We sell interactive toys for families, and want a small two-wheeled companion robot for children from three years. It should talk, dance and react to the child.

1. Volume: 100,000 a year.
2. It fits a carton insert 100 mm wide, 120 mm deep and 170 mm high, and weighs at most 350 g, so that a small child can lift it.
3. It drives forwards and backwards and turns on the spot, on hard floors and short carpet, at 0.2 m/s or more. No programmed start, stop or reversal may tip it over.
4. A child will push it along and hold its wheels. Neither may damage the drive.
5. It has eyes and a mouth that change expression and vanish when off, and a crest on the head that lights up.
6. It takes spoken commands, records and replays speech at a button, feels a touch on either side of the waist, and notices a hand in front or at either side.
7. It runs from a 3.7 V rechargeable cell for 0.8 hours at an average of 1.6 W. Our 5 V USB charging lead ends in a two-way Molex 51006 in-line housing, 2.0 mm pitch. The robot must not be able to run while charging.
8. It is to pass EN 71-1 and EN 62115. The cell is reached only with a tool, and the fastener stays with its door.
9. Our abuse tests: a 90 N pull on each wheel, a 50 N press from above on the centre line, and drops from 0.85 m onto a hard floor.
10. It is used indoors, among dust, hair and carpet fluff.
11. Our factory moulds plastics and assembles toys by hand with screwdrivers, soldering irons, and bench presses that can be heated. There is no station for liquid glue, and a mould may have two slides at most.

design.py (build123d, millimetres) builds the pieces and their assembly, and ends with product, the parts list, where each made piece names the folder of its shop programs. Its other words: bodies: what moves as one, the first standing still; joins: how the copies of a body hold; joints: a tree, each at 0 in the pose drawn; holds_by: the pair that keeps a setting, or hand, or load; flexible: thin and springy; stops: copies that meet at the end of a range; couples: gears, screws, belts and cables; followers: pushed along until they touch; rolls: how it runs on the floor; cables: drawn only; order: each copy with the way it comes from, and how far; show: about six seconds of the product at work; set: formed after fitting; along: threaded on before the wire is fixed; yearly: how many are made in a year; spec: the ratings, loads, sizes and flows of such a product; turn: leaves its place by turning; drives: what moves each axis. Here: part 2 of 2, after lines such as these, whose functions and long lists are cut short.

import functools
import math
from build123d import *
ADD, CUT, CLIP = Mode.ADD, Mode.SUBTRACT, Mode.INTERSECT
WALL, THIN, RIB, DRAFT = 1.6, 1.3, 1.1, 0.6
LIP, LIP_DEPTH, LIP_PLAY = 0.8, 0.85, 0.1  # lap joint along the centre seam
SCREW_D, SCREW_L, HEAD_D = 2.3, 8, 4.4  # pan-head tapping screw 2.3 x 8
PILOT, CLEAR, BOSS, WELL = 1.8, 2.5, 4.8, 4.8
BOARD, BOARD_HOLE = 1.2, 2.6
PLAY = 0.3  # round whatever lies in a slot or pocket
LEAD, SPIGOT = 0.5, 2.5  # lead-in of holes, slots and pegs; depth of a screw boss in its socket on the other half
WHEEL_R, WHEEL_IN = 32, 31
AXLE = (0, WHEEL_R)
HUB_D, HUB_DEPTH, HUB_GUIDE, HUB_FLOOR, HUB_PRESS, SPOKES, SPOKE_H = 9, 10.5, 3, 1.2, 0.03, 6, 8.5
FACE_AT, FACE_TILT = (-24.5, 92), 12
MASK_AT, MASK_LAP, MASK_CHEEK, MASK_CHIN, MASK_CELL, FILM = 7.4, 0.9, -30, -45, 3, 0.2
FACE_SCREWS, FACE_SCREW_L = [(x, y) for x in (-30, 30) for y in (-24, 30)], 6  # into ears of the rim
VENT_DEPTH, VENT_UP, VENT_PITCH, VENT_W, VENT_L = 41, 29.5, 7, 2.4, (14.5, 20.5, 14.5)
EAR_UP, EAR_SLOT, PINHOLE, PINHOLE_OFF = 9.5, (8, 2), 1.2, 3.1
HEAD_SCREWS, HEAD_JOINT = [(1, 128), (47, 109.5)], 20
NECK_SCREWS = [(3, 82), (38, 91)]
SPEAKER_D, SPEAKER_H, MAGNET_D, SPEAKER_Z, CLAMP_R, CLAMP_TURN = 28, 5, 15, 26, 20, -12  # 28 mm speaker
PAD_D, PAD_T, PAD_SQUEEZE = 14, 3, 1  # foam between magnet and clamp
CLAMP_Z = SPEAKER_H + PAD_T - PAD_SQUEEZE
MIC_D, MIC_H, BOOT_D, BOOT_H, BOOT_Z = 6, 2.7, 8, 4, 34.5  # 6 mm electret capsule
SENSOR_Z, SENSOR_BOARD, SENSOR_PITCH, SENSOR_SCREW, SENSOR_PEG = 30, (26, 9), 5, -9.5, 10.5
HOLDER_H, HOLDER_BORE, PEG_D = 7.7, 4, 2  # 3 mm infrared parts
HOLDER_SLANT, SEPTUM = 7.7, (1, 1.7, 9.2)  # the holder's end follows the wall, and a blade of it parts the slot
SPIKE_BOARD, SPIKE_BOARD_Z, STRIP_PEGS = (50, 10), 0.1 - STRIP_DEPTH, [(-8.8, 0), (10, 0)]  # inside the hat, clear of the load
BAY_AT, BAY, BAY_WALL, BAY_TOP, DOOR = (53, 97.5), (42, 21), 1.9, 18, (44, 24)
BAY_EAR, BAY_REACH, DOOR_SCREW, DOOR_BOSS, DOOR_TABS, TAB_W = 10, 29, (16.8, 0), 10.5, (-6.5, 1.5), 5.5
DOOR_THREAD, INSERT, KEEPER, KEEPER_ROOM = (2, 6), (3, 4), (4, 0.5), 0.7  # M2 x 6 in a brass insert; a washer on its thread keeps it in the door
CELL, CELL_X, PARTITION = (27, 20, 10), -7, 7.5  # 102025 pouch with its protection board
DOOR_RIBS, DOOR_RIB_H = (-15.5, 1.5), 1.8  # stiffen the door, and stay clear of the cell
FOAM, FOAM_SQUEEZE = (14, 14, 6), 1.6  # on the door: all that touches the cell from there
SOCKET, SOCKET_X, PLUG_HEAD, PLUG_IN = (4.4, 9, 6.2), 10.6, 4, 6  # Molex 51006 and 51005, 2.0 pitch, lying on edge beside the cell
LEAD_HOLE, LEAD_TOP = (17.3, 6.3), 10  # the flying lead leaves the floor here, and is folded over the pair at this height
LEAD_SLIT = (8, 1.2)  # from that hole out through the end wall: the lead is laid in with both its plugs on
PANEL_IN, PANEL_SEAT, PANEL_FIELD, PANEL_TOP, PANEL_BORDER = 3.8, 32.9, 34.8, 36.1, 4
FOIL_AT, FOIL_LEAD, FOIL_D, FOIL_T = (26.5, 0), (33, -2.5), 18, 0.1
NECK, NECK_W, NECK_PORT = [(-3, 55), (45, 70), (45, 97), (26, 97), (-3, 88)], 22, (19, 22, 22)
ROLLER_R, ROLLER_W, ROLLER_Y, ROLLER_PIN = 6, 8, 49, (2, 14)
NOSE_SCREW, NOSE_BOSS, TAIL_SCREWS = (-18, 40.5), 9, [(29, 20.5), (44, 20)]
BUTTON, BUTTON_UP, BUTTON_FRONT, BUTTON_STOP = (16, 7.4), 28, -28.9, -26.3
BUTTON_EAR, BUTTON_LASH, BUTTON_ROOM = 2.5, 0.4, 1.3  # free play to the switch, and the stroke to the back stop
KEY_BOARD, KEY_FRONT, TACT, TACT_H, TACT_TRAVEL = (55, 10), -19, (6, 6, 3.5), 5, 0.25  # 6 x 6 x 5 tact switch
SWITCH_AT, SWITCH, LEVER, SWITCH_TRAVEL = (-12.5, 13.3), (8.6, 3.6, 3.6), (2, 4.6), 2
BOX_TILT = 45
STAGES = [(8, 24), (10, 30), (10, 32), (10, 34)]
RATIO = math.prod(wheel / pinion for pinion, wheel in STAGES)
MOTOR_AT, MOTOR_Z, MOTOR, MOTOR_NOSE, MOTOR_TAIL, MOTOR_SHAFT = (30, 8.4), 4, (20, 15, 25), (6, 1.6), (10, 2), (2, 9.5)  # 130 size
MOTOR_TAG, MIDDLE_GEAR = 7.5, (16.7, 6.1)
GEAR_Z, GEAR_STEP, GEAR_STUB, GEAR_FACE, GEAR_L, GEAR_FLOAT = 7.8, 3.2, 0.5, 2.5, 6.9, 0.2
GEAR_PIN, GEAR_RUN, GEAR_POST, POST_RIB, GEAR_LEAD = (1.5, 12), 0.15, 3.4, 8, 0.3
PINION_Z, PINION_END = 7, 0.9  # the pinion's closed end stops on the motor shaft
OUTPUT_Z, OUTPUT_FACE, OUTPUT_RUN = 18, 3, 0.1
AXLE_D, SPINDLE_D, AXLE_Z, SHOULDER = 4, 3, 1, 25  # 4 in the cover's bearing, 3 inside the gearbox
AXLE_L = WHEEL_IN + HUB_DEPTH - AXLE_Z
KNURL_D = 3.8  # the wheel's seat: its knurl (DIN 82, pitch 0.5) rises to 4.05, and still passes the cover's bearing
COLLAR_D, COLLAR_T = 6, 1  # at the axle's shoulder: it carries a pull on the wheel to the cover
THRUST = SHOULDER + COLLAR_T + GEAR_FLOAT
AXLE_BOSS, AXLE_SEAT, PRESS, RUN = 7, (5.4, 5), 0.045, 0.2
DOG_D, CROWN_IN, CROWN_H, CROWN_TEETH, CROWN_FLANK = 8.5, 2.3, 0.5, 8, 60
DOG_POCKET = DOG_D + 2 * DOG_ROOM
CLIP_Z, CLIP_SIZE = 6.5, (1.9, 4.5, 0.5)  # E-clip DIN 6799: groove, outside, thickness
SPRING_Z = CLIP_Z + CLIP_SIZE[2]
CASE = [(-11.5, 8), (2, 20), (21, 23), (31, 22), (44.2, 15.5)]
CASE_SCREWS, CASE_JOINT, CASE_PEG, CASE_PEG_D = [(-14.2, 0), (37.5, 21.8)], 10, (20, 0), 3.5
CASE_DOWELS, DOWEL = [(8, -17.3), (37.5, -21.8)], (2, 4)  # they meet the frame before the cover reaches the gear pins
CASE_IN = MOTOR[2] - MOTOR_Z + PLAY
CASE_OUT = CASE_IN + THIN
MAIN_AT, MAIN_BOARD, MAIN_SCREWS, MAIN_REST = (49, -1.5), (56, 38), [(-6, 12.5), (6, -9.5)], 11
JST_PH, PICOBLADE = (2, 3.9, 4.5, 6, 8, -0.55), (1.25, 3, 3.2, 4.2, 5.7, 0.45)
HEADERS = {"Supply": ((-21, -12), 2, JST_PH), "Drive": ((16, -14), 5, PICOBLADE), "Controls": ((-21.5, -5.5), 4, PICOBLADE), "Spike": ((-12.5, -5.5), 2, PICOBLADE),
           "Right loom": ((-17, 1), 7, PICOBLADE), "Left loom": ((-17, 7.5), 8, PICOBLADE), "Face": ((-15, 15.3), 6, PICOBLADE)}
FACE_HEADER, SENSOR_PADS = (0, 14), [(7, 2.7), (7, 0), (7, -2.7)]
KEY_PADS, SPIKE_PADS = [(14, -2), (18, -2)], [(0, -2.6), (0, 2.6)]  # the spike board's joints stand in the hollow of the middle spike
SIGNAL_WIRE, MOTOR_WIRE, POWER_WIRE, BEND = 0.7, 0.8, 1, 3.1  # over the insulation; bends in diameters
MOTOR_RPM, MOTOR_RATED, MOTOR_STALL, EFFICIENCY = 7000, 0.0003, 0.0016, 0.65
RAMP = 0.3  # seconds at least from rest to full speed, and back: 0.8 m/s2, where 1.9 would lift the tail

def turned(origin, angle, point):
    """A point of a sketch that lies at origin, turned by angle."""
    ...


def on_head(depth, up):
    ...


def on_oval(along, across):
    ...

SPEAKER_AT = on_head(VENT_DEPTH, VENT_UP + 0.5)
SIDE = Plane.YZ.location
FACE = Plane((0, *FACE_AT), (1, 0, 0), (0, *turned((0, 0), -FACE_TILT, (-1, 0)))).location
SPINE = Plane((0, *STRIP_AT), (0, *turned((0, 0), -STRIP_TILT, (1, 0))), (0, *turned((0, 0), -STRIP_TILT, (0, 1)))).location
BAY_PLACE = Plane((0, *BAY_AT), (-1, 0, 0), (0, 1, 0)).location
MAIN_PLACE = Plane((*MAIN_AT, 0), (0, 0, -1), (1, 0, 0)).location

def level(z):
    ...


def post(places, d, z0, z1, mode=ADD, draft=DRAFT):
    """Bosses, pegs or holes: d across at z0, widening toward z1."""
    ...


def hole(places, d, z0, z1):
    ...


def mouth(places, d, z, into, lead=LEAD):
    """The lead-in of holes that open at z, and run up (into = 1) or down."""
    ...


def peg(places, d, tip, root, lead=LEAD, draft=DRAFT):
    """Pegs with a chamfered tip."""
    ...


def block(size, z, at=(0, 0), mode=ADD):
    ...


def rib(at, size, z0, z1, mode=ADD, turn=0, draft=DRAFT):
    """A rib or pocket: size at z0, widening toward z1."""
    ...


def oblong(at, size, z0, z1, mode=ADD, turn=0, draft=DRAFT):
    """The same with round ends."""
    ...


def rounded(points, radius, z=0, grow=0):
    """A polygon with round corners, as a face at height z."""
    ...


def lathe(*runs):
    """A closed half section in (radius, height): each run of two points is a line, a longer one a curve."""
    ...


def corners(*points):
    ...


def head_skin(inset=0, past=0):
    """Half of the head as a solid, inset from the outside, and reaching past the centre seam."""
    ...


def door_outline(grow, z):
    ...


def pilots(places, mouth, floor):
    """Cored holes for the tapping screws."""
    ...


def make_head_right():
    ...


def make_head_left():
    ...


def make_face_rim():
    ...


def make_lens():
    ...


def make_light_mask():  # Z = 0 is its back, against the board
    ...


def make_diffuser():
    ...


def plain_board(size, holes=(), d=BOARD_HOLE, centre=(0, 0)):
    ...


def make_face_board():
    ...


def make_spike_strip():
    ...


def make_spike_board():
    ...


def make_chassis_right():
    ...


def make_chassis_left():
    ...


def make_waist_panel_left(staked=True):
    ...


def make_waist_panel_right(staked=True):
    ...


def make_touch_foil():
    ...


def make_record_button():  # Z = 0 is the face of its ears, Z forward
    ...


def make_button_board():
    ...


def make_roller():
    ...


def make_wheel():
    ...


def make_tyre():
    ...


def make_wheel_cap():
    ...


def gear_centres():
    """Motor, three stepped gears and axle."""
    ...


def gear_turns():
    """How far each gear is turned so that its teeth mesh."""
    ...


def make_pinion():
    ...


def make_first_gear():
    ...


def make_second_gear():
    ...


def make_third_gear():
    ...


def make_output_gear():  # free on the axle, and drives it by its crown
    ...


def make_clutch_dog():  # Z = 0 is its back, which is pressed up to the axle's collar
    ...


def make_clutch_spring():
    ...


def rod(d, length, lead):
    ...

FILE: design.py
def axle_outline():
    r, big, step = SPINDLE_D / 2, AXLE_D / 2, SHOULDER - AXLE_Z
    collar = [(r, step), (COLLAR_D / 2, step), (COLLAR_D / 2, step + COLLAR_T), (big, step + COLLAR_T)]
    seat, hub = KNURL_D / 2, AXLE_L - HUB_DEPTH
    return [(0, 0), (r - GEAR_LEAD, 0), (r, GEAR_LEAD), *collar, (big, hub - GEAR_LEAD), (seat, hub), (seat, AXLE_L - GEAR_LEAD), (seat - GEAR_LEAD, AXLE_L), (0, AXLE_L)]


def clip_groove():
    return CLIP_Z - AXLE_Z, SPRING_Z - AXLE_Z + 0.05


def make_axle():  # knurled under the clutch dog and in the wheel's hub
    with BuildPart() as axle:
        revolve(lathe(*corners(*axle_outline())), Axis.Z)
        hole([(0, 0)], AXLE_D, *clip_groove())
        post([(0, 0)], CLIP_SIZE[0], *clip_groove(), draft=0)
    return axle.part


def make_gear_pin():
    return rod(*GEAR_PIN, 0.15)


def make_roller_pin():
    return rod(*ROLLER_PIN, 0.2)


def case_outline(z, grow=0):
    return rounded([(x, -y) for x, y in CASE] + CASE[::-1], 5, z, grow)


def case_lugs(places, z0, z1):
    for x, y in places:
        way = 180 if x < 0 else math.copysign(64, y)
        oblong(turned((x, y), way, (-2, 0)), (BOSS + 4, BOSS), z0, z1, turn=way)


def pin_seats():
    """For each stepped gear: its centre, its underside, and the lower end of its pin."""
    return [(at, GEAR_Z + k * GEAR_STEP, GEAR_Z + k * GEAR_STEP - (GEAR_PIN[1] - GEAR_L) / 2) for k, at in enumerate(gear_centres()[1:4])]


def dowel_boss(d, z0, z1):
    """Joined to the wall, for the dowel that has no lug."""
    x, y = CASE_DOWELS[0]
    oblong((x, y - 0.5), (d + 1, d), z0, z1, turn=90)


def motor_outline(z, grow=0):
    with BuildSketch(level(z), mode=Mode.PRIVATE) as can:
        Circle(MOTOR[0] / 2 + grow)
        Rectangle(MOTOR[0] + 4, MOTOR[1] + 2 * grow, mode=CLIP)
    return can.sketch.face()


def make_gearbox_frame():
    lugs = CASE_SCREWS + [(x, -y) for x, y in CASE_SCREWS if y]
    plate, front, over = THIN / 2, MOTOR_Z + 1.4, Pos(*MOTOR_AT)
    other = Pos(MOTOR_AT[0], -MOTOR_AT[1])
    with BuildPart() as side:  # one side; the other is the same, turned over
        extrude(case_outline(0), amount=CASE_JOINT, taper=DRAFT)
        case_lugs(lugs, CASE_JOINT, 0)
        extrude(case_outline(plate, -THIN - 0.2), amount=CASE_JOINT, taper=-DRAFT, mode=CUT)
        extrude(motor_outline(0, 1.5).moved(over), amount=front, taper=DRAFT)
        extrude(motor_outline(0, 1.5).moved(other), amount=CASE_JOINT - 3, taper=DRAFT)
        rib(((MIDDLE_GEAR[0] + MOTOR_AT[0] - 9) / 2, MIDDLE_GEAR[1] + 0.4), (4.5, 3), front, 0, turn=10)
        for turn in (0, 90):  # brace the tallest post
            rib(pin_seats()[-1][0], (POST_RIB, RIB), GEAR_Z, 0, turn=turn)
        for k, (at, under, end) in enumerate(pin_seats()):
            post([at], GEAR_POST, under - GEAR_FLOAT, 0 if k else MOTOR_Z)
            hole([at], GEAR_PIN[0] + 0.05, end - PLAY / 2, under)
            mouth([at], GEAR_PIN[0] + 0.05, under - GEAR_FLOAT, -1, GEAR_LEAD)
        post([(0, 0)], *AXLE_SEAT, 0)
        hole([(0, 0)], SPINDLE_D + GEAR_RUN, AXLE_Z - GEAR_FLOAT, AXLE_SEAT[1])
        mouth([(0, 0)], SPINDLE_D + GEAR_RUN, AXLE_SEAT[1], -1)
        hole([MOTOR_AT], MOTOR_NOSE[0] + 0.15, MOTOR_Z, front)
        pilots(lugs, CASE_JOINT, 0)
        dowel_boss(DOWEL[0] + 2 * RIB, CASE_JOINT, 0)
        post(CASE_DOWELS[:1], PILOT, plate + 0.5, CASE_JOINT, CUT)
        post(CASE_DOWELS, DOWEL[0] + 0.04, CASE_JOINT - DOWEL[1] - LEAD, CASE_JOINT, CUT)
        mouth(CASE_DOWELS, DOWEL[0] + 0.1, CASE_JOINT, -1)
    with BuildPart() as pocket:  # 130-size can
        extrude(motor_outline(-CASE_JOINT, 0.2).moved(over), amount=CASE_JOINT + MOTOR_Z, taper=DRAFT)
    with BuildPart() as posts:
        post(MAIN_SCREWS, BOSS, 0, CASE[-1][0] - MAIN_AT[0] - 1.1)
    with BuildPart() as cores:
        post(MAIN_SCREWS, PILOT - 0.05, 0.5 - SCREW_L, 0)
    with BuildPart() as frame:
        add([side.part, side.part.rotate(Axis.X, 180), posts.part.moved(MAIN_PLACE)])
        add([pocket.part, pocket.part.rotate(Axis.X, 180), cores.part.moved(MAIN_PLACE)], mode=CUT)
    return frame.part


def make_gearbox_cover():  # gears and axle run in grease
    tail = (MOTOR_AT[0], -MOTOR_AT[1])
    with BuildPart() as cover:
        extrude(case_outline(CASE_JOINT, -0.1), amount=CASE_OUT - CASE_JOINT, taper=DRAFT)
        case_lugs([*CASE_SCREWS, CASE_DOWELS[1]], CASE_JOINT + WALL, CASE_JOINT)
        for s in (-1, 1):  # rests for the main board
            rib((MAIN_AT[0] - 3.2, s * MAIN_REST), (6, RIB), CASE_IN, CASE_JOINT)
        extrude(case_outline(CASE_JOINT, -THIN - 0.1), amount=CASE_IN - CASE_JOINT, taper=DRAFT, mode=CUT)
        dowel_boss(GEAR_POST, CASE_JOINT, CASE_IN)
        peg(CASE_DOWELS, DOWEL[0], CASE_JOINT - DOWEL[1], CASE_JOINT)
        post([(0, 0)], DOG_POCKET + 2 * THIN, THRUST + THIN, CASE_IN)
        peg([(0, 0)], AXLE_BOSS - 0.1, WHEEL_IN - 0.5, THRUST)
        post([(0, 0)], DOG_POCKET, THRUST, CASE_IN, CUT)
        hole([(0, 0)], AXLE_D + GEAR_RUN, THRUST, WHEEL_IN)
        mouth([(0, 0)], AXLE_D + GEAR_RUN, THRUST, 1)
        for at, under, end in pin_seats():
            post([at], GEAR_POST, under + GEAR_L + GEAR_FLOAT, max(CASE_OUT, end + GEAR_PIN[1] + THIN))
            hole([at], GEAR_PIN[0] + 0.05, under, end + GEAR_PIN[1] + PLAY / 2)
            mouth([at], GEAR_PIN[0] + 0.05, under + GEAR_L + GEAR_FLOAT, 1, 0.4)
        peg([CASE_PEG], CASE_PEG_D - 0.1, CASE_OUT + 4, CASE_OUT)
        hole([tail], MOTOR_TAIL[0] + 0.15, CASE_IN, CASE_OUT)
        mouth([tail], MOTOR_TAIL[0] + 0.15, CASE_IN, 1, 0.4)
        oblong(tail, (MOTOR[0] - 1, 3.2), CASE_IN, CASE_OUT, CUT, draft=0)
        hole(CASE_SCREWS, CLEAR, CASE_JOINT, CASE_JOINT + WALL)
    return cover.part


def make_main_board():
    return plain_board(MAIN_BOARD, MAIN_SCREWS)


# ---------------------------------------------------------------- battery bay and fittings of the head

@functools.cache
def bay_skin(inset):
    """Both halves of the head, as the battery box sees them."""
    half = head_skin(inset).moved(BAY_PLACE.inverse() * SIDE)
    with BuildPart() as back:
        Box(80, 44, 40)
        add(half, mode=CLIP)
        mirror(about=Plane.YZ)
    return back.part


def make_battery_box():
    outline = [(x * BAY[0] / 2, y * BAY[1] / 2) for x, y in ((1, -1), (1, 1), (-1, 1), (-1, -1))]
    with BuildPart() as box:  # the door lies on its walls and its partition
        extrude(rounded(outline, 1.5, -THIN, BAY_WALL), amount=BAY_TOP, taper=DRAFT)
        extrude(rounded(outline, 1.5), amount=BAY_TOP, taper=-DRAFT, mode=CUT)
        rib((PARTITION, 0), (RIB, BAY[1] + 1), BAY_TOP, 0)
        add(bay_skin(WALL).moved(Pos(0, 0, -0.1)), mode=CLIP)
        extrude(rounded([(x * BAY_REACH, y * BAY_EAR / 2) for x, y in ((1, -1), (1, 1), (-1, 1), (-1, -1))], 1.5, -THIN), amount=THIN)
        rib((-BAY[0] / 2 - 1, sum(DOOR_TABS) / 2), (4, DOOR_TABS[1] - DOOR_TABS[0] + TAB_W + 1), DOOR_BOSS - 3, BAY_TOP, CUT)
        rib((PARTITION, BAY[1] / 2 - 2.4), (3, 5), LEAD_TOP - 2, BAY_TOP, CUT)  # for the cell's leads
        post([DOOR_SCREW], INSERT[0] + 3.8, DOOR_BOSS, 0)
        rib((BAY[0] / 2, DOOR_SCREW[1]), (2.4, 2.4), DOOR_BOSS - 1, 0)
        hole([DOOR_SCREW], KEEPER[0] + 0.4, DOOR_BOSS - KEEPER_ROOM, DOOR_BOSS)
        hole([DOOR_SCREW], INSERT[0], 0.5, DOOR_BOSS)  # for an M2 heat-set insert
        rib((SOCKET_X, -SOCKET[1] + PLUG_HEAD / 2), (SOCKET[0] + 1.5, RIB), 1.2, 0)  # the socket stands on this sill
        oblong(LEAD_HOLE, (3.4, 1.6), -THIN, 0, CUT, draft=0)  # a knot behind it takes a pull on the flying lead
        rib((LEAD_HOLE[0] + LEAD_SLIT[0] / 2, LEAD_HOLE[1]), LEAD_SLIT, -THIN, BAY_TOP, CUT)
    return box.part


def make_battery_door():
    inner, edge = bay_skin(WALL), 0.25 - DOOR[0] / 2
    with BuildPart() as tabs:
        for y in DOOR_TABS:
            rib((edge, y), (5, TAB_W), 0, BAY_TOP, draft=0)
        add(inner.moved(Pos(0, 0, -0.2)), mode=CLIP)
        for y in DOOR_TABS:
            rib((edge + 1.25, y), (2.5, TAB_W), 0, BAY_TOP, draft=0)
        add(inner.moved(Pos(0, 0, -0.2 - RIB)), mode=CUT)
    with BuildPart() as ribs:
        for x in DOOR_RIBS:
            rib((x, 0), (RIB - 0.2, BAY[1] - 1), CELL[2], BAY_TOP)
        add(inner.moved(Pos(0, 0, -DOOR_RIB_H)), mode=CUT)
    with BuildPart() as under:
        add([tabs.part, ribs.part])
        post([DOOR_SCREW], WELL + 2 * RIB, DOOR_BOSS, BAY_TOP)
        add(inner.moved(Pos(0, 0, LIP_DEPTH)), mode=CLIP)
    with BuildPart() as door:
        extrude(door_outline(-0.25, 0), amount=BAY_TOP)
        add(bay_skin(0), mode=CLIP)
        add(inner, mode=CUT)
        add(under.part)
        hole([DOOR_SCREW], WELL, DOOR_BOSS + THIN, BAY_TOP)
        hole([DOOR_SCREW], DOOR_THREAD[0] + 0.4, DOOR_BOSS, BAY_TOP)
    return door.part


def make_battery_pad():
    with BuildPart() as pad:
        with BuildSketch():
            RectangleRounded(*FOAM[:2], 2)
        extrude(amount=FOAM[2])
    return pad.part


def make_speaker_pad():
    with BuildPart() as pad:
        post([(0, 0)], PAD_D, 0, PAD_T, draft=0)
    return pad.part


def make_speaker_clamp():
    ends = [(-CLAMP_R, 0), (CLAMP_R, 0)]
    with BuildPart() as clamp:
        with BuildSketch():
            SlotCenterToCenter(2 * CLAMP_R, 6)
            Circle(MAGNET_D / 2 + 1.4)
        extrude(amount=WALL)
        post([(0, 0)], MAGNET_D + 2.8, -1.4, 0, draft=0)
        hole([(0, 0)], MAGNET_D + 0.4, -1.4, 0)
        hole(ends, CLEAR, 0, WALL)
    return clamp.part


def make_microphone_boot():
    with BuildPart() as boot:
        post([(0, 0)], BOOT_D, 0, BOOT_H, draft=0)
        hole([(0, 0)], MIC_D - 0.2, 1, BOOT_H)
        hole([(0, 0)], 1.5, 0, 1)
    return boot.part


def sensor_eyes():
    return [(s * SENSOR_PITCH / 2, 0) for s in (-1, 1)]


def past_holder():
    """All that lies beyond the holder's slanted end."""
    return Solid.make_box(40, 40, 10, Plane((-20, -20, 0))).moved(Pos(0, 0, HOLDER_H) * Rot(0, HOLDER_SLANT, 0))


def make_sensor_holder():
    with BuildPart() as holder:
        oblong((0, 0), (SENSOR_PITCH + HOLDER_BORE + 2, HOLDER_BORE + 2), HOLDER_H + 1, 0)
        oblong((SENSOR_SCREW / 2 - 1, 0), (-SENSOR_SCREW + 3, 5), THIN, 0)
        post(sensor_eyes(), HOLDER_BORE - 0.1, HOLDER_H + 1, 0, CUT)
        add(past_holder(), mode=CUT)
        block((*SEPTUM[:2], 2), SEPTUM[2] - 2)
        hole([(SENSOR_SCREW, 0)], CLEAR, 0, THIN)
    return holder.part


def make_sensor_board():
    blank = plain_board(SENSOR_BOARD, [(SENSOR_SCREW, 0)])
    with BuildPart() as board:
        add(blank)
        hole([(SENSOR_PEG, 0)], PEG_D + 0.2, 0, BOARD)
    return board.part


# ---------------------------------------------------------------- bought parts

def make_screw(length=SCREW_L):
    with BuildPart() as screw:
        revolve(lathe(*corners((0, -length), (0.25, -length), (SCREW_D / 2, 1.85 - length), (SCREW_D / 2, 0), (HEAD_D / 2, 0)),
                      [(HEAD_D / 2, 1.1), (1.95, 1.6), (1.45, 1.9)], [(0, 1.9)]), Axis.Z)
        block((2.4, 0.5, 1), 0.9, mode=CUT)
        block((0.5, 2.4, 1), 0.9, mode=CUT)
    return screw.part


def make_door_screw():
    d, length = DOOR_THREAD
    with BuildPart() as screw:
        revolve(lathe(*corners((0, -length), (0.75, -length), (d / 2, 0.25 - length), (d / 2, 0), (d, 0)), [(d, 0.7), (1.7, 1.25), (1.2, 1.6)], [(0, 1.6)]), Axis.Z)
        block((2, 0.4, 1), 0.7, mode=CUT)
        block((0.4, 2, 1), 0.7, mode=CUT)
    return screw.part


def door_ring(d, length):
    with BuildPart() as ring:
        post([(0, 0)], d, -length, 0, draft=0)
        hole([(0, 0)], DOOR_THREAD[0], -length, 0)
    return ring.part


def make_door_insert():
    return door_ring(*INSERT)


def make_door_washer():
    return door_ring(*KEEPER)


def make_motor():
    back = -MOTOR[2]
    with BuildPart() as motor:
        extrude(motor_outline(back), amount=MOTOR[2])
        post([(0, 0)], MOTOR_NOSE[0], 0, MOTOR_NOSE[1], draft=0)
        post([(0, 0)], MOTOR_TAIL[0], back - MOTOR_TAIL[1], back, draft=0)
        for s in (-1, 1):
            block((0.3, 2, 4), back - 4, (s * MOTOR_TAG, 0))
        hole([(0, 0)], MOTOR_SHAFT[0] + 0.04, back - 1.1, MOTOR_NOSE[1])
    return motor.part


def make_motor_shaft():
    with BuildPart() as shaft:
        post([(0, 0)], MOTOR_SHAFT[0], -MOTOR[2] - 1, MOTOR_SHAFT[1], draft=0)
        chamfer(shaft.edges().sort_by(Axis.Z)[-1], 0.2)
    return shaft.part


def make_motor_capacitor():
    with BuildPart() as capacitor:
        Cylinder(2.3, 1.8)
        fillet(capacitor.edges().filter_by(GeomType.CIRCLE), 0.7)
        Cylinder(0.25, 2 * MOTOR_TAG - 0.3, rotation=(0, 90, 0))
    return capacitor.part


def make_battery():
    with BuildPart() as cell:
        block(CELL, 0)
        fillet(cell.edges().filter_by(Axis.X), 1.5)
    return cell.part

def make_battery_socket():  # Y = 0 is its mouth
    with BuildPart() as socket:
        block(SOCKET, 0, (0, -SOCKET[1] / 2))
        block((SOCKET[0] - 1.1, PLUG_IN, SOCKET[2] - 1.2), 0.6, (0, -PLUG_IN / 2), CUT)
    return socket.part


def make_battery_plug():
    with BuildPart() as plug:
        block((SOCKET[0] - 1.06, PLUG_IN, SOCKET[2] - 1.2), 0.6, (0, -PLUG_IN / 2))  # its friction lock is drawn as a tight fit
        block((SOCKET[0], PLUG_HEAD, SOCKET[2]), 0, (0, PLUG_HEAD / 2))
    return plug.part


def header_size(name):
    _, ways, (pitch, ends, wide, high, top, off) = HEADERS[name]
    return (ways - 1) * pitch + ends, wide, high, top, off


def make_header(name):  # its pins and its key are left out
    long, wide, high, _, off = header_size(name)
    with BuildPart() as socket:
        block((long, wide, high), 0, (0, off))
        block((long - 1.2, wide - 1.1, high - 1), 1, (0, off), CUT)
    return socket.part


def make_header_plug(name):
    long, wide, high, top, off = header_size(name)
    with BuildPart() as plug:
        block((long - 1.2, wide - 1.06, high - 1), 1, (0, off))  # its friction lock is drawn as a tight fit
        block((long, wide, top - high), high, (0, off))
    return plug.part


def make_clutch_clip():
    groove, outside, thick = CLIP_SIZE
    with BuildPart() as clip:
        post([(0, 0)], outside, 0, thick, draft=0)
        hole([(0, 0)], groove, 0, thick)
        block((outside, 0.85 * groove, thick), 0, (outside / 2, 0), CUT)
    return clip.part


def make_speaker():
    with BuildPart() as speaker:
        r = SPEAKER_D / 2
        revolve(lathe(*corners((0, 0.8), (4, 1.2), (r - 1.5, 0.4), (r - 1.5, 0), (r, 0), (r, 2.2), (MAGNET_D / 2, 2.8), (MAGNET_D / 2, SPEAKER_H), (0, SPEAKER_H))), Axis.Z)
        for s in (-1, 1):
            block((1.6, 2, 1), 2.2, (s * 2, -r + 2.5))
    return speaker.part


def make_microphone():
    with BuildPart() as capsule:
        post([(0, 0)], MIC_D, 0, MIC_H, draft=0)
        post([(-1, 0), (1, 0)], 1, MIC_H, MIC_H + 0.6, draft=0)
    return capsule.part


def make_tact_switch():
    with BuildPart() as body:
        block(TACT, 0)
        hole([(0, 0)], 3.6, 2 - TACT_TRAVEL, TACT[2])
        for y in (-2.25, 2.25):
            block((9, 0.7, 0.3), 0, (0, y))
    return body.part


def make_tact_plunger():
    with BuildPart() as plunger:
        post([(0, 0)], 3.5, 2, TACT_H, draft=0)
    return plunger.part


def make_power_switch():  # Z = 0 is the face that the lever leaves
    with BuildPart() as body:
        block(SWITCH, 0)
        block((LEVER[0] + SWITCH_TRAVEL, LEVER[0] + 0.1, 1), 0, mode=CUT)
        block((LEVER[0] + SWITCH_TRAVEL + 2, LEVER[0] + 0.6, 1.6), 0.6, mode=CUT)
        for k in (-1, 0, 1):
            block((0.5, 0.3, 2), SWITCH[2], (2.5 * k, 0))
    return body.part


def make_switch_lever():
    with BuildPart() as lever:
        block((LEVER[0], LEVER[0], LEVER[1] + 1), -LEVER[1])
        block((LEVER[0] + 1.8, LEVER[0] + 0.5, 1.5), 0.65)
    return lever.part


# ---------------------------------------------------------------- places

OVER = Rot(180, 0, 0)
BOX = SIDE * Pos(*AXLE) * Rot(0, 0, BOX_TILT)
DRIVES = [BOX, BOX * OVER]  # left, right
MAIN = BOX * MAIN_PLACE
MOTORS = [drive * Pos(*MOTOR_AT, MOTOR_Z) for drive in DRIVES]
GEARS = [Pos(*at, z) * Rot(0, 0, turn) for at, turn, z in zip(gear_centres(), gear_turns(), [PINION_Z, GEAR_Z, GEAR_Z + GEAR_STEP, GEAR_Z + 2 * GEAR_STEP, OUTPUT_Z])]
DOG = GEARS[4] * Pos(0, 0, SHOULDER - OUTPUT_Z) * Rot(0, 0, 180 / CROWN_TEETH) * OVER
HUBS = [drive * Pos(0, 0, WHEEL_IN) for drive in DRIVES]
MASK = FACE * Pos(0, 0, -MASK_AT - THIN)
SPEAKER = SIDE * Pos(*SPEAKER_AT, -SPEAKER_Z) * Rot(0, 0, CLAMP_TURN - FACE_TILT)
BOOT = SIDE * Pos(*on_head(VENT_DEPTH, VENT_UP), BOOT_Z) * OVER
SENSORS = [SIDE * Pos(*on_head(VENT_DEPTH, EAR_UP)) * Rot(0, 0, -FACE_TILT) * side * Pos(0, 0, SENSOR_Z) for side in (Pos(), OVER)]
FOILS = [SIDE * Pos(*on_oval(*FOIL_AT)) * side * Pos(0, 0, PANEL_SEAT - FOIL_T) for side in (Pos(), OVER)]
KEY = Pos(0, KEY_FRONT, BUTTON_UP) * Rot(90, 0, 0)
POWER = Pos(0, *SWITCH_AT)
ROLLER = SIDE * Pos(ROLLER_Y, ROLLER_R)
CELL_PLACE = BAY_PLACE * Pos(CELL_X, 0, 0)
SOCKET_PLACE = BAY_PLACE * Pos(SOCKET_X, (SOCKET[1] - PLUG_HEAD) / 2, 0)
PLUGS = {name: MAIN * Pos(*place, BOARD) for name, (place, *_) in HEADERS.items()}
LATCH = BAY_PLACE * Pos(*DOOR_SCREW, DOOR_BOSS)


def at(place, x=0, y=0, z=0):
    return [round(v, 3) for v in (place * Pos(x, y, z)).position]


def way(place, x=0, y=0, z=1):
    return [round(v, 5) for v in (place * Pos(x, y, z)).position - place.position]


def on_main(x, y, height):
    return at(MAIN, x, y, BOARD + height)


def wire(points, colour, d):
    """A lead on the chassis: straight between these points, and bent round each."""
    points = [Vector(p) for p in points]
    ways = [(b - a).normalized() for a, b in zip(points, points[1:])]
    through = [(points[0], ways[0])]
    for corner, before, after in zip(points[1:], ways, ways[1:]):
        reach = BEND * d * math.tan(math.radians(before.get_angle(after)) / 2)
        through += [(corner - before * reach, before), (corner + after * reach, after)]
    through.append((points[-1], ways[-1]))
    return {"d": d, "finish": f"{colour} plastic", "through": [["chassis", [round(v, 2) for v in p], [round(v, 3) for v in w]] for p, w in through]}


def loom(name, ways, rise, route, apart, ends, colours, d=SIGNAL_WIRE):
    """Leads from these ways of one plug: up from its top, side by side along a route, each to its own end."""
    _, count, (pitch, *_, top, _) = HEADERS[name]
    steps = [k - (len(ways) - 1) / 2 for k in range(len(ways))]
    return [wire([*(at(PLUGS[name], (n - (count + 1) / 2) * pitch, 0, z) for z in (top, rise)), *(Vector(p) + Vector(apart) * step for p in route), *end], colour, d)
            for n, step, end, colour in zip(ways, steps, ends, colours)]


def head_looms():
    """Over the main board, and up through the port in the neck."""
    face, spikes = MASK * Pos(*FACE_HEADER, -BOARD), SPINE * Pos(0, 0, SPIKE_BOARD_Z)
    pads = [[[at(board, *p, -BOARD - 3.4), at(board, *p, -BOARD)] for p in SENSOR_PADS] for board in SENSORS]
    leads = loom("Face", range(1, 7), 10, [(1, 10.5, 86), (0, 10.5, 98.9)], (-1.25, 0, 0), [[at(face, 1.25 * (2.5 - k))] for k in range(6)], ["red", "black", "white", "yellow", "orange", "green"])
    leads += loom("Spike", (1, 2), 13, [on_main(6, 18, 11), (-8, 17, 89), (-8, 17, 105)], (-1, 0, 0), [[at(spikes, *p, -8), at(spikes, *p)] for p in SPIKE_PADS], ["red", "white"])
    leads += loom("Right loom", (1, 2), 11, [on_main(0, 18, 11), (-2, 20.5, 89), (-2, 20.5, 101)], (0, 1.2, -1.2), [[at(SPEAKER, s * 2, -11.5, 12), at(SPEAKER, s * 2, -11.5, 3.2)] for s in (-1, 1)], ["blue", "blue"])
    leads += loom("Right loom", (3, 4, 5), 11, [on_main(3, 16, 11), (-5, 25, 91), (-5, 25, 99.2), (-25.4, 33.5, 99.2)], (-0.9, 0.5, 0.8), pads[1], ["orange", "green", "black"])
    slack = lambda x: [on_main(-x, 18, 9), (x, 15, 88), (x, 15, 104), (x + 3, -1, 104), (x + 6, -1, 117), (x + 8, 11, 117)]  # lets the left side lie beside the right to be plugged
    leads += loom("Left loom", (1, 2), 9, slack(7.5), (-0.9, 0, 0), [[at(BOOT, s, 0, 14), at(BOOT, s, 0, MIC_H + 1.6)] for s in (-1, 1)], ["red", "black"])
    leads += loom("Left loom", (4, 5, 6), 9, [*slack(5), (15, 18, 100.5), (25.4, 33.5, 99.2)], (-0.8, 0.4, 0), pads[0], ["orange", "green", "black"])
    return leads


def battery_leads():
    """The robot's flying lead and the cell's own, folded in the bay: the mated pair lifts 20 mm clear of the head to be parted."""
    bay, turn, leads = lambda *p: at(BAY_PLACE, *p), BAY[1] / 2 - 0.75, []
    flying = [[bay(LEAD_HOLE[0] + 0.6 * s, LEAD_HOLE[1], z) for z in (-5.5, LEAD_TOP + 0.6 * s)] + [bay(SOCKET_X + 0.6 * s, y, LEAD_TOP + 0.6 * s) for y in (LEAD_HOLE[1], -turn)]
              + [bay(SOCKET_X + 0.6 * s, y, SOCKET[2] / 2 + 0.7 * s) for y in (-turn, -(SOCKET[1] + PLUG_HEAD) / 2)] for s in (-1, 1)]
    leads += loom("Supply", (1, 2), 12, [on_main(-8, 0, 15), on_main(-4, 16, 13.5), (3, 27.5, 93), (3, 27.5, 102), (3, 47.5, 103.5)], (-1.2, 0, -1.1), flying, ["red", "black"], POWER_WIRE)
    for s, colour in ((-1, "red"), (1, "black")):
        x, y, z, over = CELL_X + CELL[0] / 2 - 2.5 + 0.5 * s, turn - 0.4 + 0.4 * s, SOCKET[2] / 2 + s, CELL[2] + 1.2
        leads.append(wire([bay(x, -6, CELL[2]), bay(x, -4.8, over), bay(x, y, over), bay(SOCKET_X, y, over), bay(SOCKET_X, y + 0.4, z), bay(SOCKET_X, (SOCKET[1] + PLUG_HEAD) / 2, z)], colour, MOTOR_WIRE))
    return leads


def chassis_looms():
    """Round the side edges of the main board, and forward between gearbox and wall."""
    edge, leads = MAIN_BOARD[0] / 2 + 1.5, []
    for ways, s, motor in (((1, 2), 1, MOTORS[0]), ((4, 5), -1, MOTORS[1])):
        y, tag = s * MOTOR_AT[1] - MAIN_AT[1], -MOTOR[2] - 3.4
        ends = [[at(motor, MOTOR_TAG + 3, 0, tag), at(motor, MOTOR_TAG, 0, tag)], [at(motor, 11, s * 3.3, tag), at(motor, -2.5, s * 3.3, tag), at(motor, -MOTOR_TAG, s * 0.6, tag)]]
        over = [on_main(edge, y, 9)] if s > 0 else [on_main(0, -8.7, 9), on_main(-edge, -8.7, 9)]
        leads += loom("Drive", ways, 9, [*over, on_main(s * edge, y, -4)], (-0.7, -0.7, -s), ends, ["red", "black"], MOTOR_WIRE)
    forward = lambda y, z: [on_main(-edge, y + 3, 9), on_main(-edge, y + 3, -3.5), at(BOX, 40, y, z), at(BOX, 5, y, z), (z, -8, 22), (z, -16, 20)]
    leads += loom("Controls", (1, 2), 9, forward(-17, 25.3), (0, -1.1, 1.1), [[at(POWER, x, -4.2, 5), at(POWER, x, 0, 5)] for x in (2.5, 0)], ["white", "black"])
    leads += loom("Controls", (3, 4), 9, forward(-16, 24.2), (0, -1.1, 1.1), [[at(KEY, x, y - 6, -3.2), at(KEY, x, y, -BOARD)] for x, y in KEY_PADS], ["white", "black"])
    foil = lambda s: [[(s * x, *on_oval(*FOIL_LEAD)) for x in (PANEL_SEAT - 4, PANEL_SEAT - FOIL_T)]]
    leads += loom("Left loom", (8,), 13, [on_main(x, y, 13) for x, y in ((20, 7.5), (20, 2), (-23, 4))], (0, 0, 0), foil(1), ["yellow"])
    leads += loom("Right loom", (7,), 11, [on_main(23, -2, 11)], (0, 0, 0), foil(-1), ["yellow"])
    return leads


if __name__ == "__main__":
    screw, wheel, tyre, cap, cover = make_screw(), make_wheel(), make_tyre(), make_wheel_cap(), make_gearbox_cover()
    motor, shaft, capacitor, pinion, axle, gear_pin = make_motor(), make_motor_shaft(), make_motor_capacitor(), make_pinion(), make_axle(), make_gear_pin()
    first, second, third, output = make_first_gear(), make_second_gear(), make_third_gear(), make_output_gear()
    foil, holder, sensor = make_touch_foil(), make_sensor_holder(), make_sensor_board()
    face_screw, dog, spring, clip = make_screw(FACE_SCREW_L), make_clutch_dog(), make_clutch_spring(), make_clutch_clip()
    assembly = Compound(children=[
        SIDE * make_chassis_right(),  # Chassis right-1
        SIDE * make_chassis_left(),  # Chassis left-1
        SIDE * make_waist_panel_right(),  # Waist panel right-1
        SIDE * make_waist_panel_left(),  # Waist panel left-1
        *[place * foil for place in FOILS],  # Touch foil
        SIDE * make_head_right(),  # Head right-1
        SIDE * make_head_left(),  # Head left-1
        FACE * make_face_rim(),  # Face rim-1
        FACE * make_lens(),  # Lens-1
        MASK * make_light_mask(),  # Light mask-1
        MASK * Pos(0, 0, MASK_CELL) * make_diffuser(),  # Diffuser-1
        MASK * Pos(0, 0, -BOARD) * make_face_board(),  # Face board-1
        *[MASK * Pos(*p, -BOARD) * OVER * face_screw for p in FACE_SCREWS],  # Face screw
        SPINE * make_spike_strip(),  # Spike strip-1
        SPINE * Pos(0, 0, SPIKE_BOARD_Z) * make_spike_board(),  # Spike board-1
        SPEAKER * make_speaker(),  # Speaker-1
        SPEAKER * Pos(0, 0, CLAMP_Z - PAD_T) * make_speaker_pad(),  # Speaker pad-1
        SPEAKER * Pos(0, 0, CLAMP_Z) * make_speaker_clamp(),  # Speaker clamp-1
        *[SPEAKER * Pos(s * CLAMP_R, 0, CLAMP_Z + WALL) * screw for s in (-1, 1)],  # Speaker screw
        BOOT * make_microphone_boot(),  # Microphone boot-1
        BOOT * Pos(0, 0, 1) * make_microphone(),  # Microphone-1
        *[place * holder for place in SENSORS],  # Sensor holder
        *[place * Pos(0, 0, -BOARD) * sensor for place in SENSORS],  # Sensor board
        *[place * Pos(SENSOR_SCREW, 0, -BOARD) * OVER * screw for place in SENSORS],  # Sensor screw
        BAY_PLACE * make_battery_box(),  # Battery box-1
        CELL_PLACE * Pos(0, 0, CELL[2] - FOAM_SQUEEZE) * make_battery_pad(),  # Battery pad-1
        CELL_PLACE * make_battery(),  # Battery-1
        SOCKET_PLACE * make_battery_socket(),  # Battery socket-1
        SOCKET_PLACE * make_battery_plug(),  # Battery plug-1
        BAY_PLACE * make_battery_door(),  # Battery door-1
        LATCH * Pos(0, 0, -KEEPER_ROOM) * make_door_insert(),  # Door insert-1
        LATCH * Pos(0, 0, KEEPER[1] - KEEPER_ROOM) * make_door_washer(),  # Door washer-1
        LATCH * Pos(0, 0, THIN) * make_door_screw(),  # Door screw-1
        BOX * make_gearbox_frame(),  # Gearbox frame-1
        *[drive * cover for drive in DRIVES],  # Gearbox cover
        *[drive * Pos(*p, CASE_JOINT + WALL) * screw for drive in DRIVES for p in CASE_SCREWS],  # Gearbox screw
        *[place * motor for place in MOTORS],  # Motor
        *[place * shaft for place in MOTORS],  # Motor shaft
        *[place * Pos(0, 0, -MOTOR[2] - 3.2) * capacitor for place in MOTORS],  # Motor capacitor
        *[drive * GEARS[0] * pinion for drive in DRIVES],  # Pinion
        *[drive * GEARS[1] * first for drive in DRIVES],  # First gear
        *[drive * GEARS[2] * second for drive in DRIVES],  # Second gear
        *[drive * GEARS[3] * third for drive in DRIVES],  # Third gear
        *[drive * GEARS[4] * output for drive in DRIVES],  # Output gear
        *[drive * DOG * dog for drive in DRIVES],  # Clutch dog
        *[drive * Pos(0, 0, SPRING_Z) * spring for drive in DRIVES],  # Clutch spring
        *[drive * Pos(0, 0, CLIP_Z) * clip for drive in DRIVES],  # Clutch clip
        *[drive * Pos(*p, end) * gear_pin for drive in DRIVES for p, _, end in pin_seats()],  # Gear pin
        *[drive * Pos(0, 0, AXLE_Z) * axle for drive in DRIVES],  # Axle
        *[hub * wheel for hub in HUBS],  # Wheel
        *[hub * tyre for hub in HUBS],  # Tyre
        *[hub * cap for hub in HUBS],  # Wheel cap
        MAIN * make_main_board(),  # Main board-1
        *[MAIN * Pos(*p, BOARD) * screw for p in MAIN_SCREWS],  # Board screw
        PLUGS["Supply"] * make_header("Supply"),  # Supply socket-1
        PLUGS["Supply"] * make_header_plug("Supply"),  # Supply plug-1
        PLUGS["Drive"] * make_header("Drive"),  # Drive socket-1
        PLUGS["Drive"] * make_header_plug("Drive"),  # Drive plug-1
        PLUGS["Controls"] * make_header("Controls"),  # Controls socket-1
        PLUGS["Controls"] * make_header_plug("Controls"),  # Controls plug-1
        PLUGS["Spike"] * make_header("Spike"),  # Spike socket-1
        PLUGS["Spike"] * make_header_plug("Spike"),  # Spike plug-1
        PLUGS["Right loom"] * make_header("Right loom"),  # Right loom socket-1
        PLUGS["Right loom"] * make_header_plug("Right loom"),  # Right loom plug-1
        PLUGS["Left loom"] * make_header("Left loom"),  # Left loom socket-1
        PLUGS["Left loom"] * make_header_plug("Left loom"),  # Left loom plug-1
        PLUGS["Face"] * make_header("Face"),  # Face socket-1
        PLUGS["Face"] * make_header_plug("Face"),  # Face plug-1
        Pos(0, BUTTON_STOP, BUTTON_UP) * Rot(90, 0, 0) * make_record_button(),  # Record button-1
        KEY * Pos(0, 0, -BOARD) * make_button_board(),  # Button board-1
        KEY * make_tact_switch(),  # Tact switch-1
        KEY * make_tact_plunger(),  # Tact plunger-1
        POWER * make_power_switch(),  # Power switch-1
        POWER * Pos(SWITCH_TRAVEL / 2, 0, 0) * make_switch_lever(),  # Switch lever-1
        ROLLER * make_roller(),  # Roller-1
        ROLLER * Pos(0, 0, -ROLLER_PIN[1] / 2) * make_roller_pin(),  # Roller pin-1
        *[SIDE * Pos(*p) * side * Pos(0, 0, NECK_W - WALL) * OVER * screw for side in (Pos(), OVER) for p in NECK_SCREWS],  # Neck screw
        *[SIDE * Pos(*p, WALL) * screw for p in (NOSE_SCREW, *TAIL_SCREWS)],  # Chassis screw
        *[SIDE * Pos(*p, WALL - HEAD_JOINT) * screw for p in HEAD_SCREWS],  # Head screw
    ])

YELLOW, GREY, BLACK = "#fdd020 plastic", "#a5a7b6 plastic", "#0e0e10 plastic"
LEFT, RIGHT = [1, 0, 0], [-1, 0, 0]
MADE = {
    "ABS": {"Chassis right": YELLOW, "Chassis left": YELLOW, "Head right": YELLOW, "Head left": YELLOW, "Face rim": YELLOW, "Record button": YELLOW,
            "Battery box": YELLOW, "Battery door": YELLOW, "Speaker clamp": YELLOW, "Waist panel right": GREY, "Waist panel left": GREY, "Wheel cap": GREY,
            "Wheel": BLACK, "Light mask": BLACK, "Sensor holder": BLACK, "Gearbox frame": BLACK, "Gearbox cover": BLACK},
    "PC": {"Lens": "#08080a plastic", "Spike strip": "#f2f2f8 plastic"},  # smoked and opal, and the diffuser frosted: all three pass their lamps' light
    "acetal (POM)": {"Pinion": "white plastic", "Second gear": "white plastic", "Output gear": "white plastic", "Roller": BLACK},
    "PA6": {"First gear": "#efe8d2 plastic", "Third gear": "#efe8d2 plastic", "Clutch dog": "#efe8d2 plastic"},
    "TPE": {"Tyre": "black rubber"},
    "silicone": {"Microphone boot": "black rubber"},
    "PET": {"Diffuser": "dark grey plastic"},
    "foam": {"Battery pad": "black foam", "Speaker pad": "black foam"},
    "copper": {"Touch foil": "copper"},
    "bolt steel 23MnB4": {"Axle": "nickel"},
    "spring steel": {"Clutch spring": "steel"},
    "FR4": {"Face board": BLACK, **dict.fromkeys(["Main board", "Spike board", "Sensor board", "Button board"], "green plastic")},
}
MOTOR_UNIT = "brushed DC motor, 130 size, knurled shaft, 3.7 V 0.5 A stalled, 7000 rpm under load"
TACT_UNIT, POWER_UNIT = "tact switch 6 x 6 x 5, 12 V 50 mA, with its own return spring", "slide switch 8.6 x 3.6, 2 mm lever and travel, 50 V 0.5 A, with detent"
SCREWS = ["Speaker", "Sensor", "Gearbox", "Board", "Neck", "Chassis", "Head"]
TRAIN = [("motor", "Pinion"), ("first gear", "First gear"), ("second gear", "Second gear"), ("third gear", "Third gear"), ("wheel", "Output gear")]
SIDES = [("left", 1, LEFT, RIGHT), ("right", 2, RIGHT, LEFT)]


def put(copies, source, travel=30):
    return {"put": [copies] if isinstance(copies, str) else copies, "from": source, "travel": travel}


def copies(name, *numbers):
    return [f"{name}-{k}" for k in numbers]


def side_steps(side, k, out, back):
    """One side of the body: a chassis half with its panel, screwed to the head half with its fittings."""
    if side == "right":
        sound = [put("Speaker-1", back), put("@clamp", back), put(copies("Speaker screw", 1, 2), back)]
    else:
        sound = [put("Microphone boot-1", back), put("Microphone-1", back)]
    return [
        {"group": f"{side} panel", "steps": [{"put": [f"Waist panel {side}-1"]}, put(f"Touch foil-{k}", back)]},
        {"group": f"{side} chassis", "steps": [{"put": [f"Chassis {side}-1"]}, put(f"@{side} panel", out)]},
        {"group": f"{side} side", "steps": [{"put": [f"Head {side}-1"]}, *sound, put(f"Sensor holder-{k}", back), put(f"Sensor board-{k}", back), put(f"Sensor screw-{k}", back),
                                            put(f"@{side} chassis", back, 70), put(copies("Neck screw", 2 * k - 1, 2 * k), back)]},
    ]


product = {
    "name": "Two-wheeled companion robot",
    "yearly": 100000,
    "pieces": {
        **{name: {"folder": name.lower().replace(" ", "_"), "material": material, "finish": finish, **({"set": True} if name.startswith("Waist") else {})}
           for material, names in MADE.items() for name, finish in names.items()},
        **{f"{name} screw": {"bought": f"TAPPING {SCREW_D}x{SCREW_L}"} for name in SCREWS},
        "Face screw": {"bought": f"TAPPING {SCREW_D}x{FACE_SCREW_L}"},
        "Clutch clip": {"bought": f"DIN6799 {CLIP_SIZE[0]}", "flexible": True},
        **{f"{name} {part}": {"bought": f"keyed {ways}-way {part}, {'JST PH 2.0, 2 A' if kind == JST_PH else 'Molex PicoBlade 1.25, 1 A'}", "finish": "white plastic", "material": "PA6", "grams": 0.1}
           for name, (_, ways, kind) in HEADERS.items() for part in ("socket", "plug")},
        "Door screw": {"bought": f"ISO7045 M{DOOR_THREAD[0]}x{DOOR_THREAD[1]}"},
        "Door insert": {"bought": f"INSERT M{DOOR_THREAD[0]}x{INSERT[1]}"},
        "Door washer": {"bought": "nylon retaining washer for M2, 4 x 0.5", "finish": "white plastic", "material": "PA6", "grams": 0.005},  # its bore grips the thread, and is drawn at the thread's size
        "Gear pin": {"bought": f"ISO2338 {GEAR_PIN[0]}x{GEAR_PIN[1]}"},
        "Roller pin": {"bought": f"ISO2338 {ROLLER_PIN[0]}x{ROLLER_PIN[1]}"},
        "Motor": {"bought": MOTOR_UNIT, "finish": "zinc steel", "material": "steel", "grams": 16},
        "Motor shaft": {"bought": MOTOR_UNIT, "finish": "steel", "material": "steel", "grams": 0.8},
        "Motor capacitor": {"bought": "ceramic disc capacitor 100 nF 50 V", "finish": "#c9792b plastic", "grams": 0.1},
        "Battery": {"bought": "lithium polymer pouch cell 102025, 3.7 V 450 mAh, 10 C, with protection circuit that cuts off on current, voltage and its own thermistor", "finish": "aluminium", "grams": 12},
        "Battery socket": {"bought": "Molex 51006 in-line socket, 2-way, 2 A", "finish": "white plastic", "material": "PA6", "grams": 0.1},
        "Battery plug": {"bought": "Molex 51005 plug, 2-way, 2 A", "finish": "white plastic", "material": "PA6", "grams": 0.1},
        "Speaker": {"bought": "speaker 28 mm, 8 ohm 0.5 W", "finish": "dark grey plastic", "grams": 5},
        "Microphone": {"bought": "electret microphone capsule 6 x 2.7, 3 V 0.5 mA", "finish": "aluminium", "grams": 0.3},
        "Tact switch": {"bought": TACT_UNIT, "finish": BLACK, "grams": 0.2},
        "Tact plunger": {"bought": TACT_UNIT, "finish": BLACK, "grams": 0.05},
        "Power switch": {"bought": POWER_UNIT, "finish": "steel", "grams": 0.4},
        "Switch lever": {"bought": POWER_UNIT, "finish": BLACK, "grams": 0.05},
    },
    "bodies": {
        "chassis": ["Chassis right-1"],
        **{f"{side} wheel": [f"{name}-{k}" for name in ("Axle", "Output gear", "Clutch dog", "Clutch spring", "Clutch clip", "Wheel", "Tyre", "Wheel cap")]
           for side, k, *_ in SIDES},
        **{f"{side} {body}": [f"{name}-{k}"] for side, k, *_ in SIDES for body, name in TRAIN[1:4]},
        **{f"{side} motor": [f"Motor shaft-{k}", f"Pinion-{k}"] for side, k, *_ in SIDES},
        "tail roller": ["Roller-1"],
        "record button": ["Record button-1"],
        "tact plunger": ["Tact plunger-1"],
        "power switch": ["Switch lever-1"],
    },
    "joins": [  # glue is the adhesive backing of foil, film and foam; tyres and the microphone's boot are stretched or squeezed, not pressed
        *[[f"{a}-{k}", f"{b}-{k}", how] for k in (1, 2) for a, b, how in (("Pinion", "Motor shaft", "press"), ("Clutch dog", "Axle", "press"), ("Wheel", "Axle", "press"),
                                                                         ("Tyre", "Wheel", "press"), ("Wheel cap", "Wheel", "snap"), ("Motor capacitor", "Motor", "solder"))],
        *[[f"Waist panel {side}-1", f"Chassis {side}-1", "stake"] for side, *_ in SIDES],
        *[[f"Touch foil-{k}", f"Waist panel {side}-1", "glue"] for side, k, *_ in SIDES],
        *[[f"Clutch clip-{k}", f"Axle-{k}", "snap"] for k in (1, 2)],
        ["Lens-1", "Face rim-1", "snap"],
        ["Diffuser-1", "Light mask-1", "glue"],
        ["Microphone boot-1", "Head left-1", "press"],
        ["Microphone-1", "Microphone boot-1", "press"],
        ["Tact switch-1", "Button board-1", "solder"],
        ["Speaker pad-1", "Speaker clamp-1", "glue"],
        ["Battery pad-1", "Battery door-1", "glue"],
        *[[f"{name} socket-1", "Main board-1", "solder"] for name in HEADERS],
        *[[f"{name} plug-1", f"{name} socket-1", "press"] for name in HEADERS],  # friction locks
        ["Door insert-1", "Battery box-1", "press"],  # knurled, and melted into its hole
        ["Battery plug-1", "Battery socket-1", "press"],  # a friction lock, undone by hand for charging
    ],
    "joints": [
        *[{"name": f"{side} {body}", "type": "hinge", "on": "chassis", "moves": f"{side} {body}", "at": at(drive * gear, z=2), "axis": LEFT}
          for (side, *_), drive in zip(SIDES, DRIVES) for (body, _), gear in zip(TRAIN[::-1], GEARS[::-1])],
        {"name": "tail roller", "type": "hinge", "on": "chassis", "moves": "tail roller", "at": at(ROLLER), "axis": LEFT},
        {"name": "record button", "type": "slide", "on": "chassis", "moves": "record button", "at": [0, BUTTON_FRONT, BUTTON_UP], "axis": [0, 1, 0], "range": [0, BUTTON_LASH + TACT_TRAVEL]},
        {"name": "tact plunger", "type": "slide", "on": "chassis", "moves": "tact plunger", "at": at(KEY, z=TACT[2]), "axis": [0, 1, 0], "range": [0, TACT_TRAVEL]},
        {"name": "power switch", "type": "slide", "on": "chassis", "moves": "power switch", "at": at(POWER), "axis": RIGHT, "range": [0, SWITCH_TRAVEL],
         "holds_by": ["Power switch-1", "Switch lever-1"]},
    ],
    "stops": [
        {"joint": "record button", "at": 0, "between": ["Record button-1", "Chassis right-1"]},
        # A harder push bends the button board until the button meets the back wall of its channel; the range ends at the click
        {"joint": "record button", "at": BUTTON_LASH + TACT_TRAVEL, "between": ["Record button-1", "Tact plunger-1"]},
        {"joint": "tact plunger", "at": TACT_TRAVEL, "between": ["Tact plunger-1", "Tact switch-1"]},
        *[{"joint": "power switch", "at": end, "between": ["Switch lever-1", "Power switch-1"]} for end in (0, SWITCH_TRAVEL)],
    ],
    "followers": [{"joint": "tact plunger", "between": ["Tact plunger-1", "Record button-1"], "toward": -1}],
    "couples": [{"follows": f"{side} {TRAIN[n][0]}", "drive": f"{side} {TRAIN[n + 1][0]}", "ratio": -STAGES[n][1] / STAGES[n][0], "between": [f"{TRAIN[n][1]}-{k}", f"{TRAIN[n + 1][1]}-{k}"]}
                for side, k, *_ in SIDES for n in (3, 2, 1, 0)],
    "drives": [{"joint": f"{side} wheel", "by": [f"Motor-{k}", f"Motor shaft-{k}"], "rated": round(MOTOR_RATED * RATIO * EFFICIENCY, 3),
                "peak": round(MOTOR_STALL * RATIO * EFFICIENCY, 3), "speed": round(MOTOR_RPM / RATIO * 6), "ramp_seconds": RAMP, "brake": False} for side, k, *_ in SIDES],
    "rolls": {"along": [0, -1, 0], "wheels": [["left wheel", "Tyre-1"], ["right wheel", "Tyre-2"], ["tail roller", "Roller-1"]]},  # the roller skids sideways in a turn

    # Rails: cell 3.7 V, by the flying lead and plug "Supply", through a 1.75 A resettable fuse and two AO3401 to VBAT (1.6 A peak); the slide switch pulls their gates low (plug "Controls");
    #   +3V3 from VBAT by the AP2112 regulator (30 mA)
    # Motors: 0.5 A stalled each, on a DRV8847 from VBAT, which keeps its own dead time; plug "Drive". The controller ramps every start, stop and reversal over RAMP;
    #   idle, reset or switched off, the bridges are open and the motors coast. They are never shorted to brake, which would throw the robot on its face
    # Speaker: 0.43 W at most from a bridged PAM8302 on VBAT, fed through a capacitor by the controller's converter; plug "Right loom"
    # Microphone: biased through a filter from +3V3, and amplified 43 dB by an MCP6001; plug "Left loom"
    # Face lamps: TM1640 on the face board, from VBAT, with the forward infrared pair; plug "Face". Spike lamps: VBAT, switched by an AO3400; plug "Spike"
    # Infrared pairs: lamps pulsed from VBAT by an AO3401; daylight-filtered receivers on 2k2 (they saturate at 1.4 mA), read with the lamps on and off; plugs "Face", "Left loom" and "Right loom"
    # Touch foils: an AT42QT1011 each; plugs "Left loom" and "Right loom". Record button: a controller input; plug "Controls"
    # The cell is lifted out and unplugged to be charged by its own USB lead, which is no part of the robot
    "cables": head_looms() + battery_leads() + chassis_looms(),
    "order": [
        *[{"group": f"{side} motor", "steps": [{"put": [f"Motor-{k}", f"Motor shaft-{k}"]}, put(f"Pinion-{k}", out)]} for side, k, out, _ in SIDES],
        *[{"group": f"{side} axle", "steps": [{"put": [f"Axle-{k}"]}, *[put(f"{name}-{k}", back) for name in ("Clutch dog", "Output gear", "Clutch spring")], put(f"Clutch clip-{k}", way(BOX, -1, 0, 0), 8)]}
          for side, k, _, back in SIDES],
        {"group": "main board", "steps": [{"put": ["Main board-1"]}, put([f"{name} socket-1" for name in HEADERS], way(MAIN))]},
        {"group": "gearbox", "steps": [
            {"put": ["Gearbox frame-1"]},
            *[put(f"@{side} motor", back, 45) for side, _, _, back in SIDES],
            *[step for side, k, out, _ in SIDES for step in (
                put(copies("Gear pin", 3 * k - 2, 3 * k - 1, 3 * k), out), *[put(f"{name}-{k}", out) for _, name in TRAIN[1:4]], put(f"@{side} axle", out),
                put(f"Gearbox cover-{k}", out, 35), put(copies("Gearbox screw", 2 * k - 1, 2 * k), out))],
            *[put(f"Motor capacitor-{k}", back) for _, k, _, back in SIDES],
            put("@main board", way(MAIN)), put(copies("Board screw", 1, 2), way(MAIN)), put("Drive plug-1", way(MAIN))]},
        {"group": "mask", "steps": [{"put": ["Light mask-1"]}, put("Diffuser-1", way(FACE))]},
        {"group": "face", "steps": [{"put": ["Face rim-1"]}, put("Lens-1", way(FACE)), put("@mask", way(FACE, z=-1)), put("Face board-1", way(FACE, z=-1)),
                                    put(copies("Face screw", 1, 2, 3, 4), way(FACE, z=-1))]},
        {"group": "spikes", "steps": [{"put": ["Spike strip-1"]}, put("Spike board-1", way(SPINE, z=-1))]},
        {"group": "bay", "steps": [{"put": ["Battery box-1"]}, put("Door insert-1", way(BAY_PLACE))]},
        {"group": "door", "steps": [{"put": ["Battery door-1"]}, put("Battery pad-1", way(BAY_PLACE, z=-1))]},
        {"group": "pair", "steps": [{"put": ["Battery socket-1"]}, put("Battery plug-1", way(BAY_PLACE, 0, 1, 0))]},
        {"group": "clamp", "steps": [{"put": ["Speaker clamp-1"]}, put("Speaker pad-1", way(SPEAKER, z=-1))]},
        {"group": "key", "steps": [{"put": ["Button board-1"]}, put(["Tact switch-1", "Tact plunger-1"], way(KEY))]},
        *[{"group": f"{side} wheel", "steps": [{"put": [f"Wheel-{k}"]}, put(f"Tyre-{k}", back), put(f"Wheel cap-{k}", out)]} for side, k, out, back in SIDES],
        *[step for side in SIDES for step in side_steps(*side)],
        {"put": ["@right side"]},
        put(["Power switch-1", "Switch lever-1"], LEFT), put("Record button-1", LEFT), put("@key", LEFT, 50), put("@gearbox", LEFT, 60),
        put("Roller pin-1", LEFT), put("Roller-1", LEFT), put("@face", LEFT, 90), put("@spikes", LEFT, 50), put("@bay", LEFT, 50),
        *[put(f"{name} plug-1", way(MAIN), 12) for name in ("Supply", "Controls", "Spike", "Right loom", "Face", "Left loom")],
        put("@left side", LEFT, 70), put(copies("Chassis screw", 1, 2, 3), LEFT, 45), put(copies("Head screw", 1, 2), LEFT, 70),
        *[put(f"@{side} wheel", out) for side, _, out, _ in SIDES],
        put("Battery-1", way(BAY_PLACE)), put("@pair", way(BAY_PLACE)), put("Door washer-1", way(BAY_PLACE)),
        {"put": ["@door"], "turn": {"at": at(BAY_PLACE, -DOOR[0] / 2, 0, DOOR_BOSS + 3), "axis": way(BAY_PLACE, 0, -1, 0), "angle": 15}, "path": [way(BAY_PLACE, 3.5, 0, 1.6), way(BAY_PLACE, z=25)]},
        put("Door screw-1", way(BAY_PLACE)),
    ],
    "show": [
        {"move": {"record button": BUTTON_LASH + TACT_TRAVEL}, "seconds": 0.3},
        {"move": {"record button": 0}, "light": True, "seconds": 0.3},
        {"move": {"roll": 240}, "seconds": 1.5},
        {"move": {"roll": 120}, "seconds": 0.8},
        {"move": {"roll": 220}, "seconds": 0.8},
        {"move": {"roll": 100}, "seconds": 0.8},
        {"move": {"roll": 0}, "seconds": 1},
    ],
    "spec": {"size": [89, 105, 150], "grams": 295, "volts": 3.7, "watts": 1.6, "run_hours": 0.8},
}
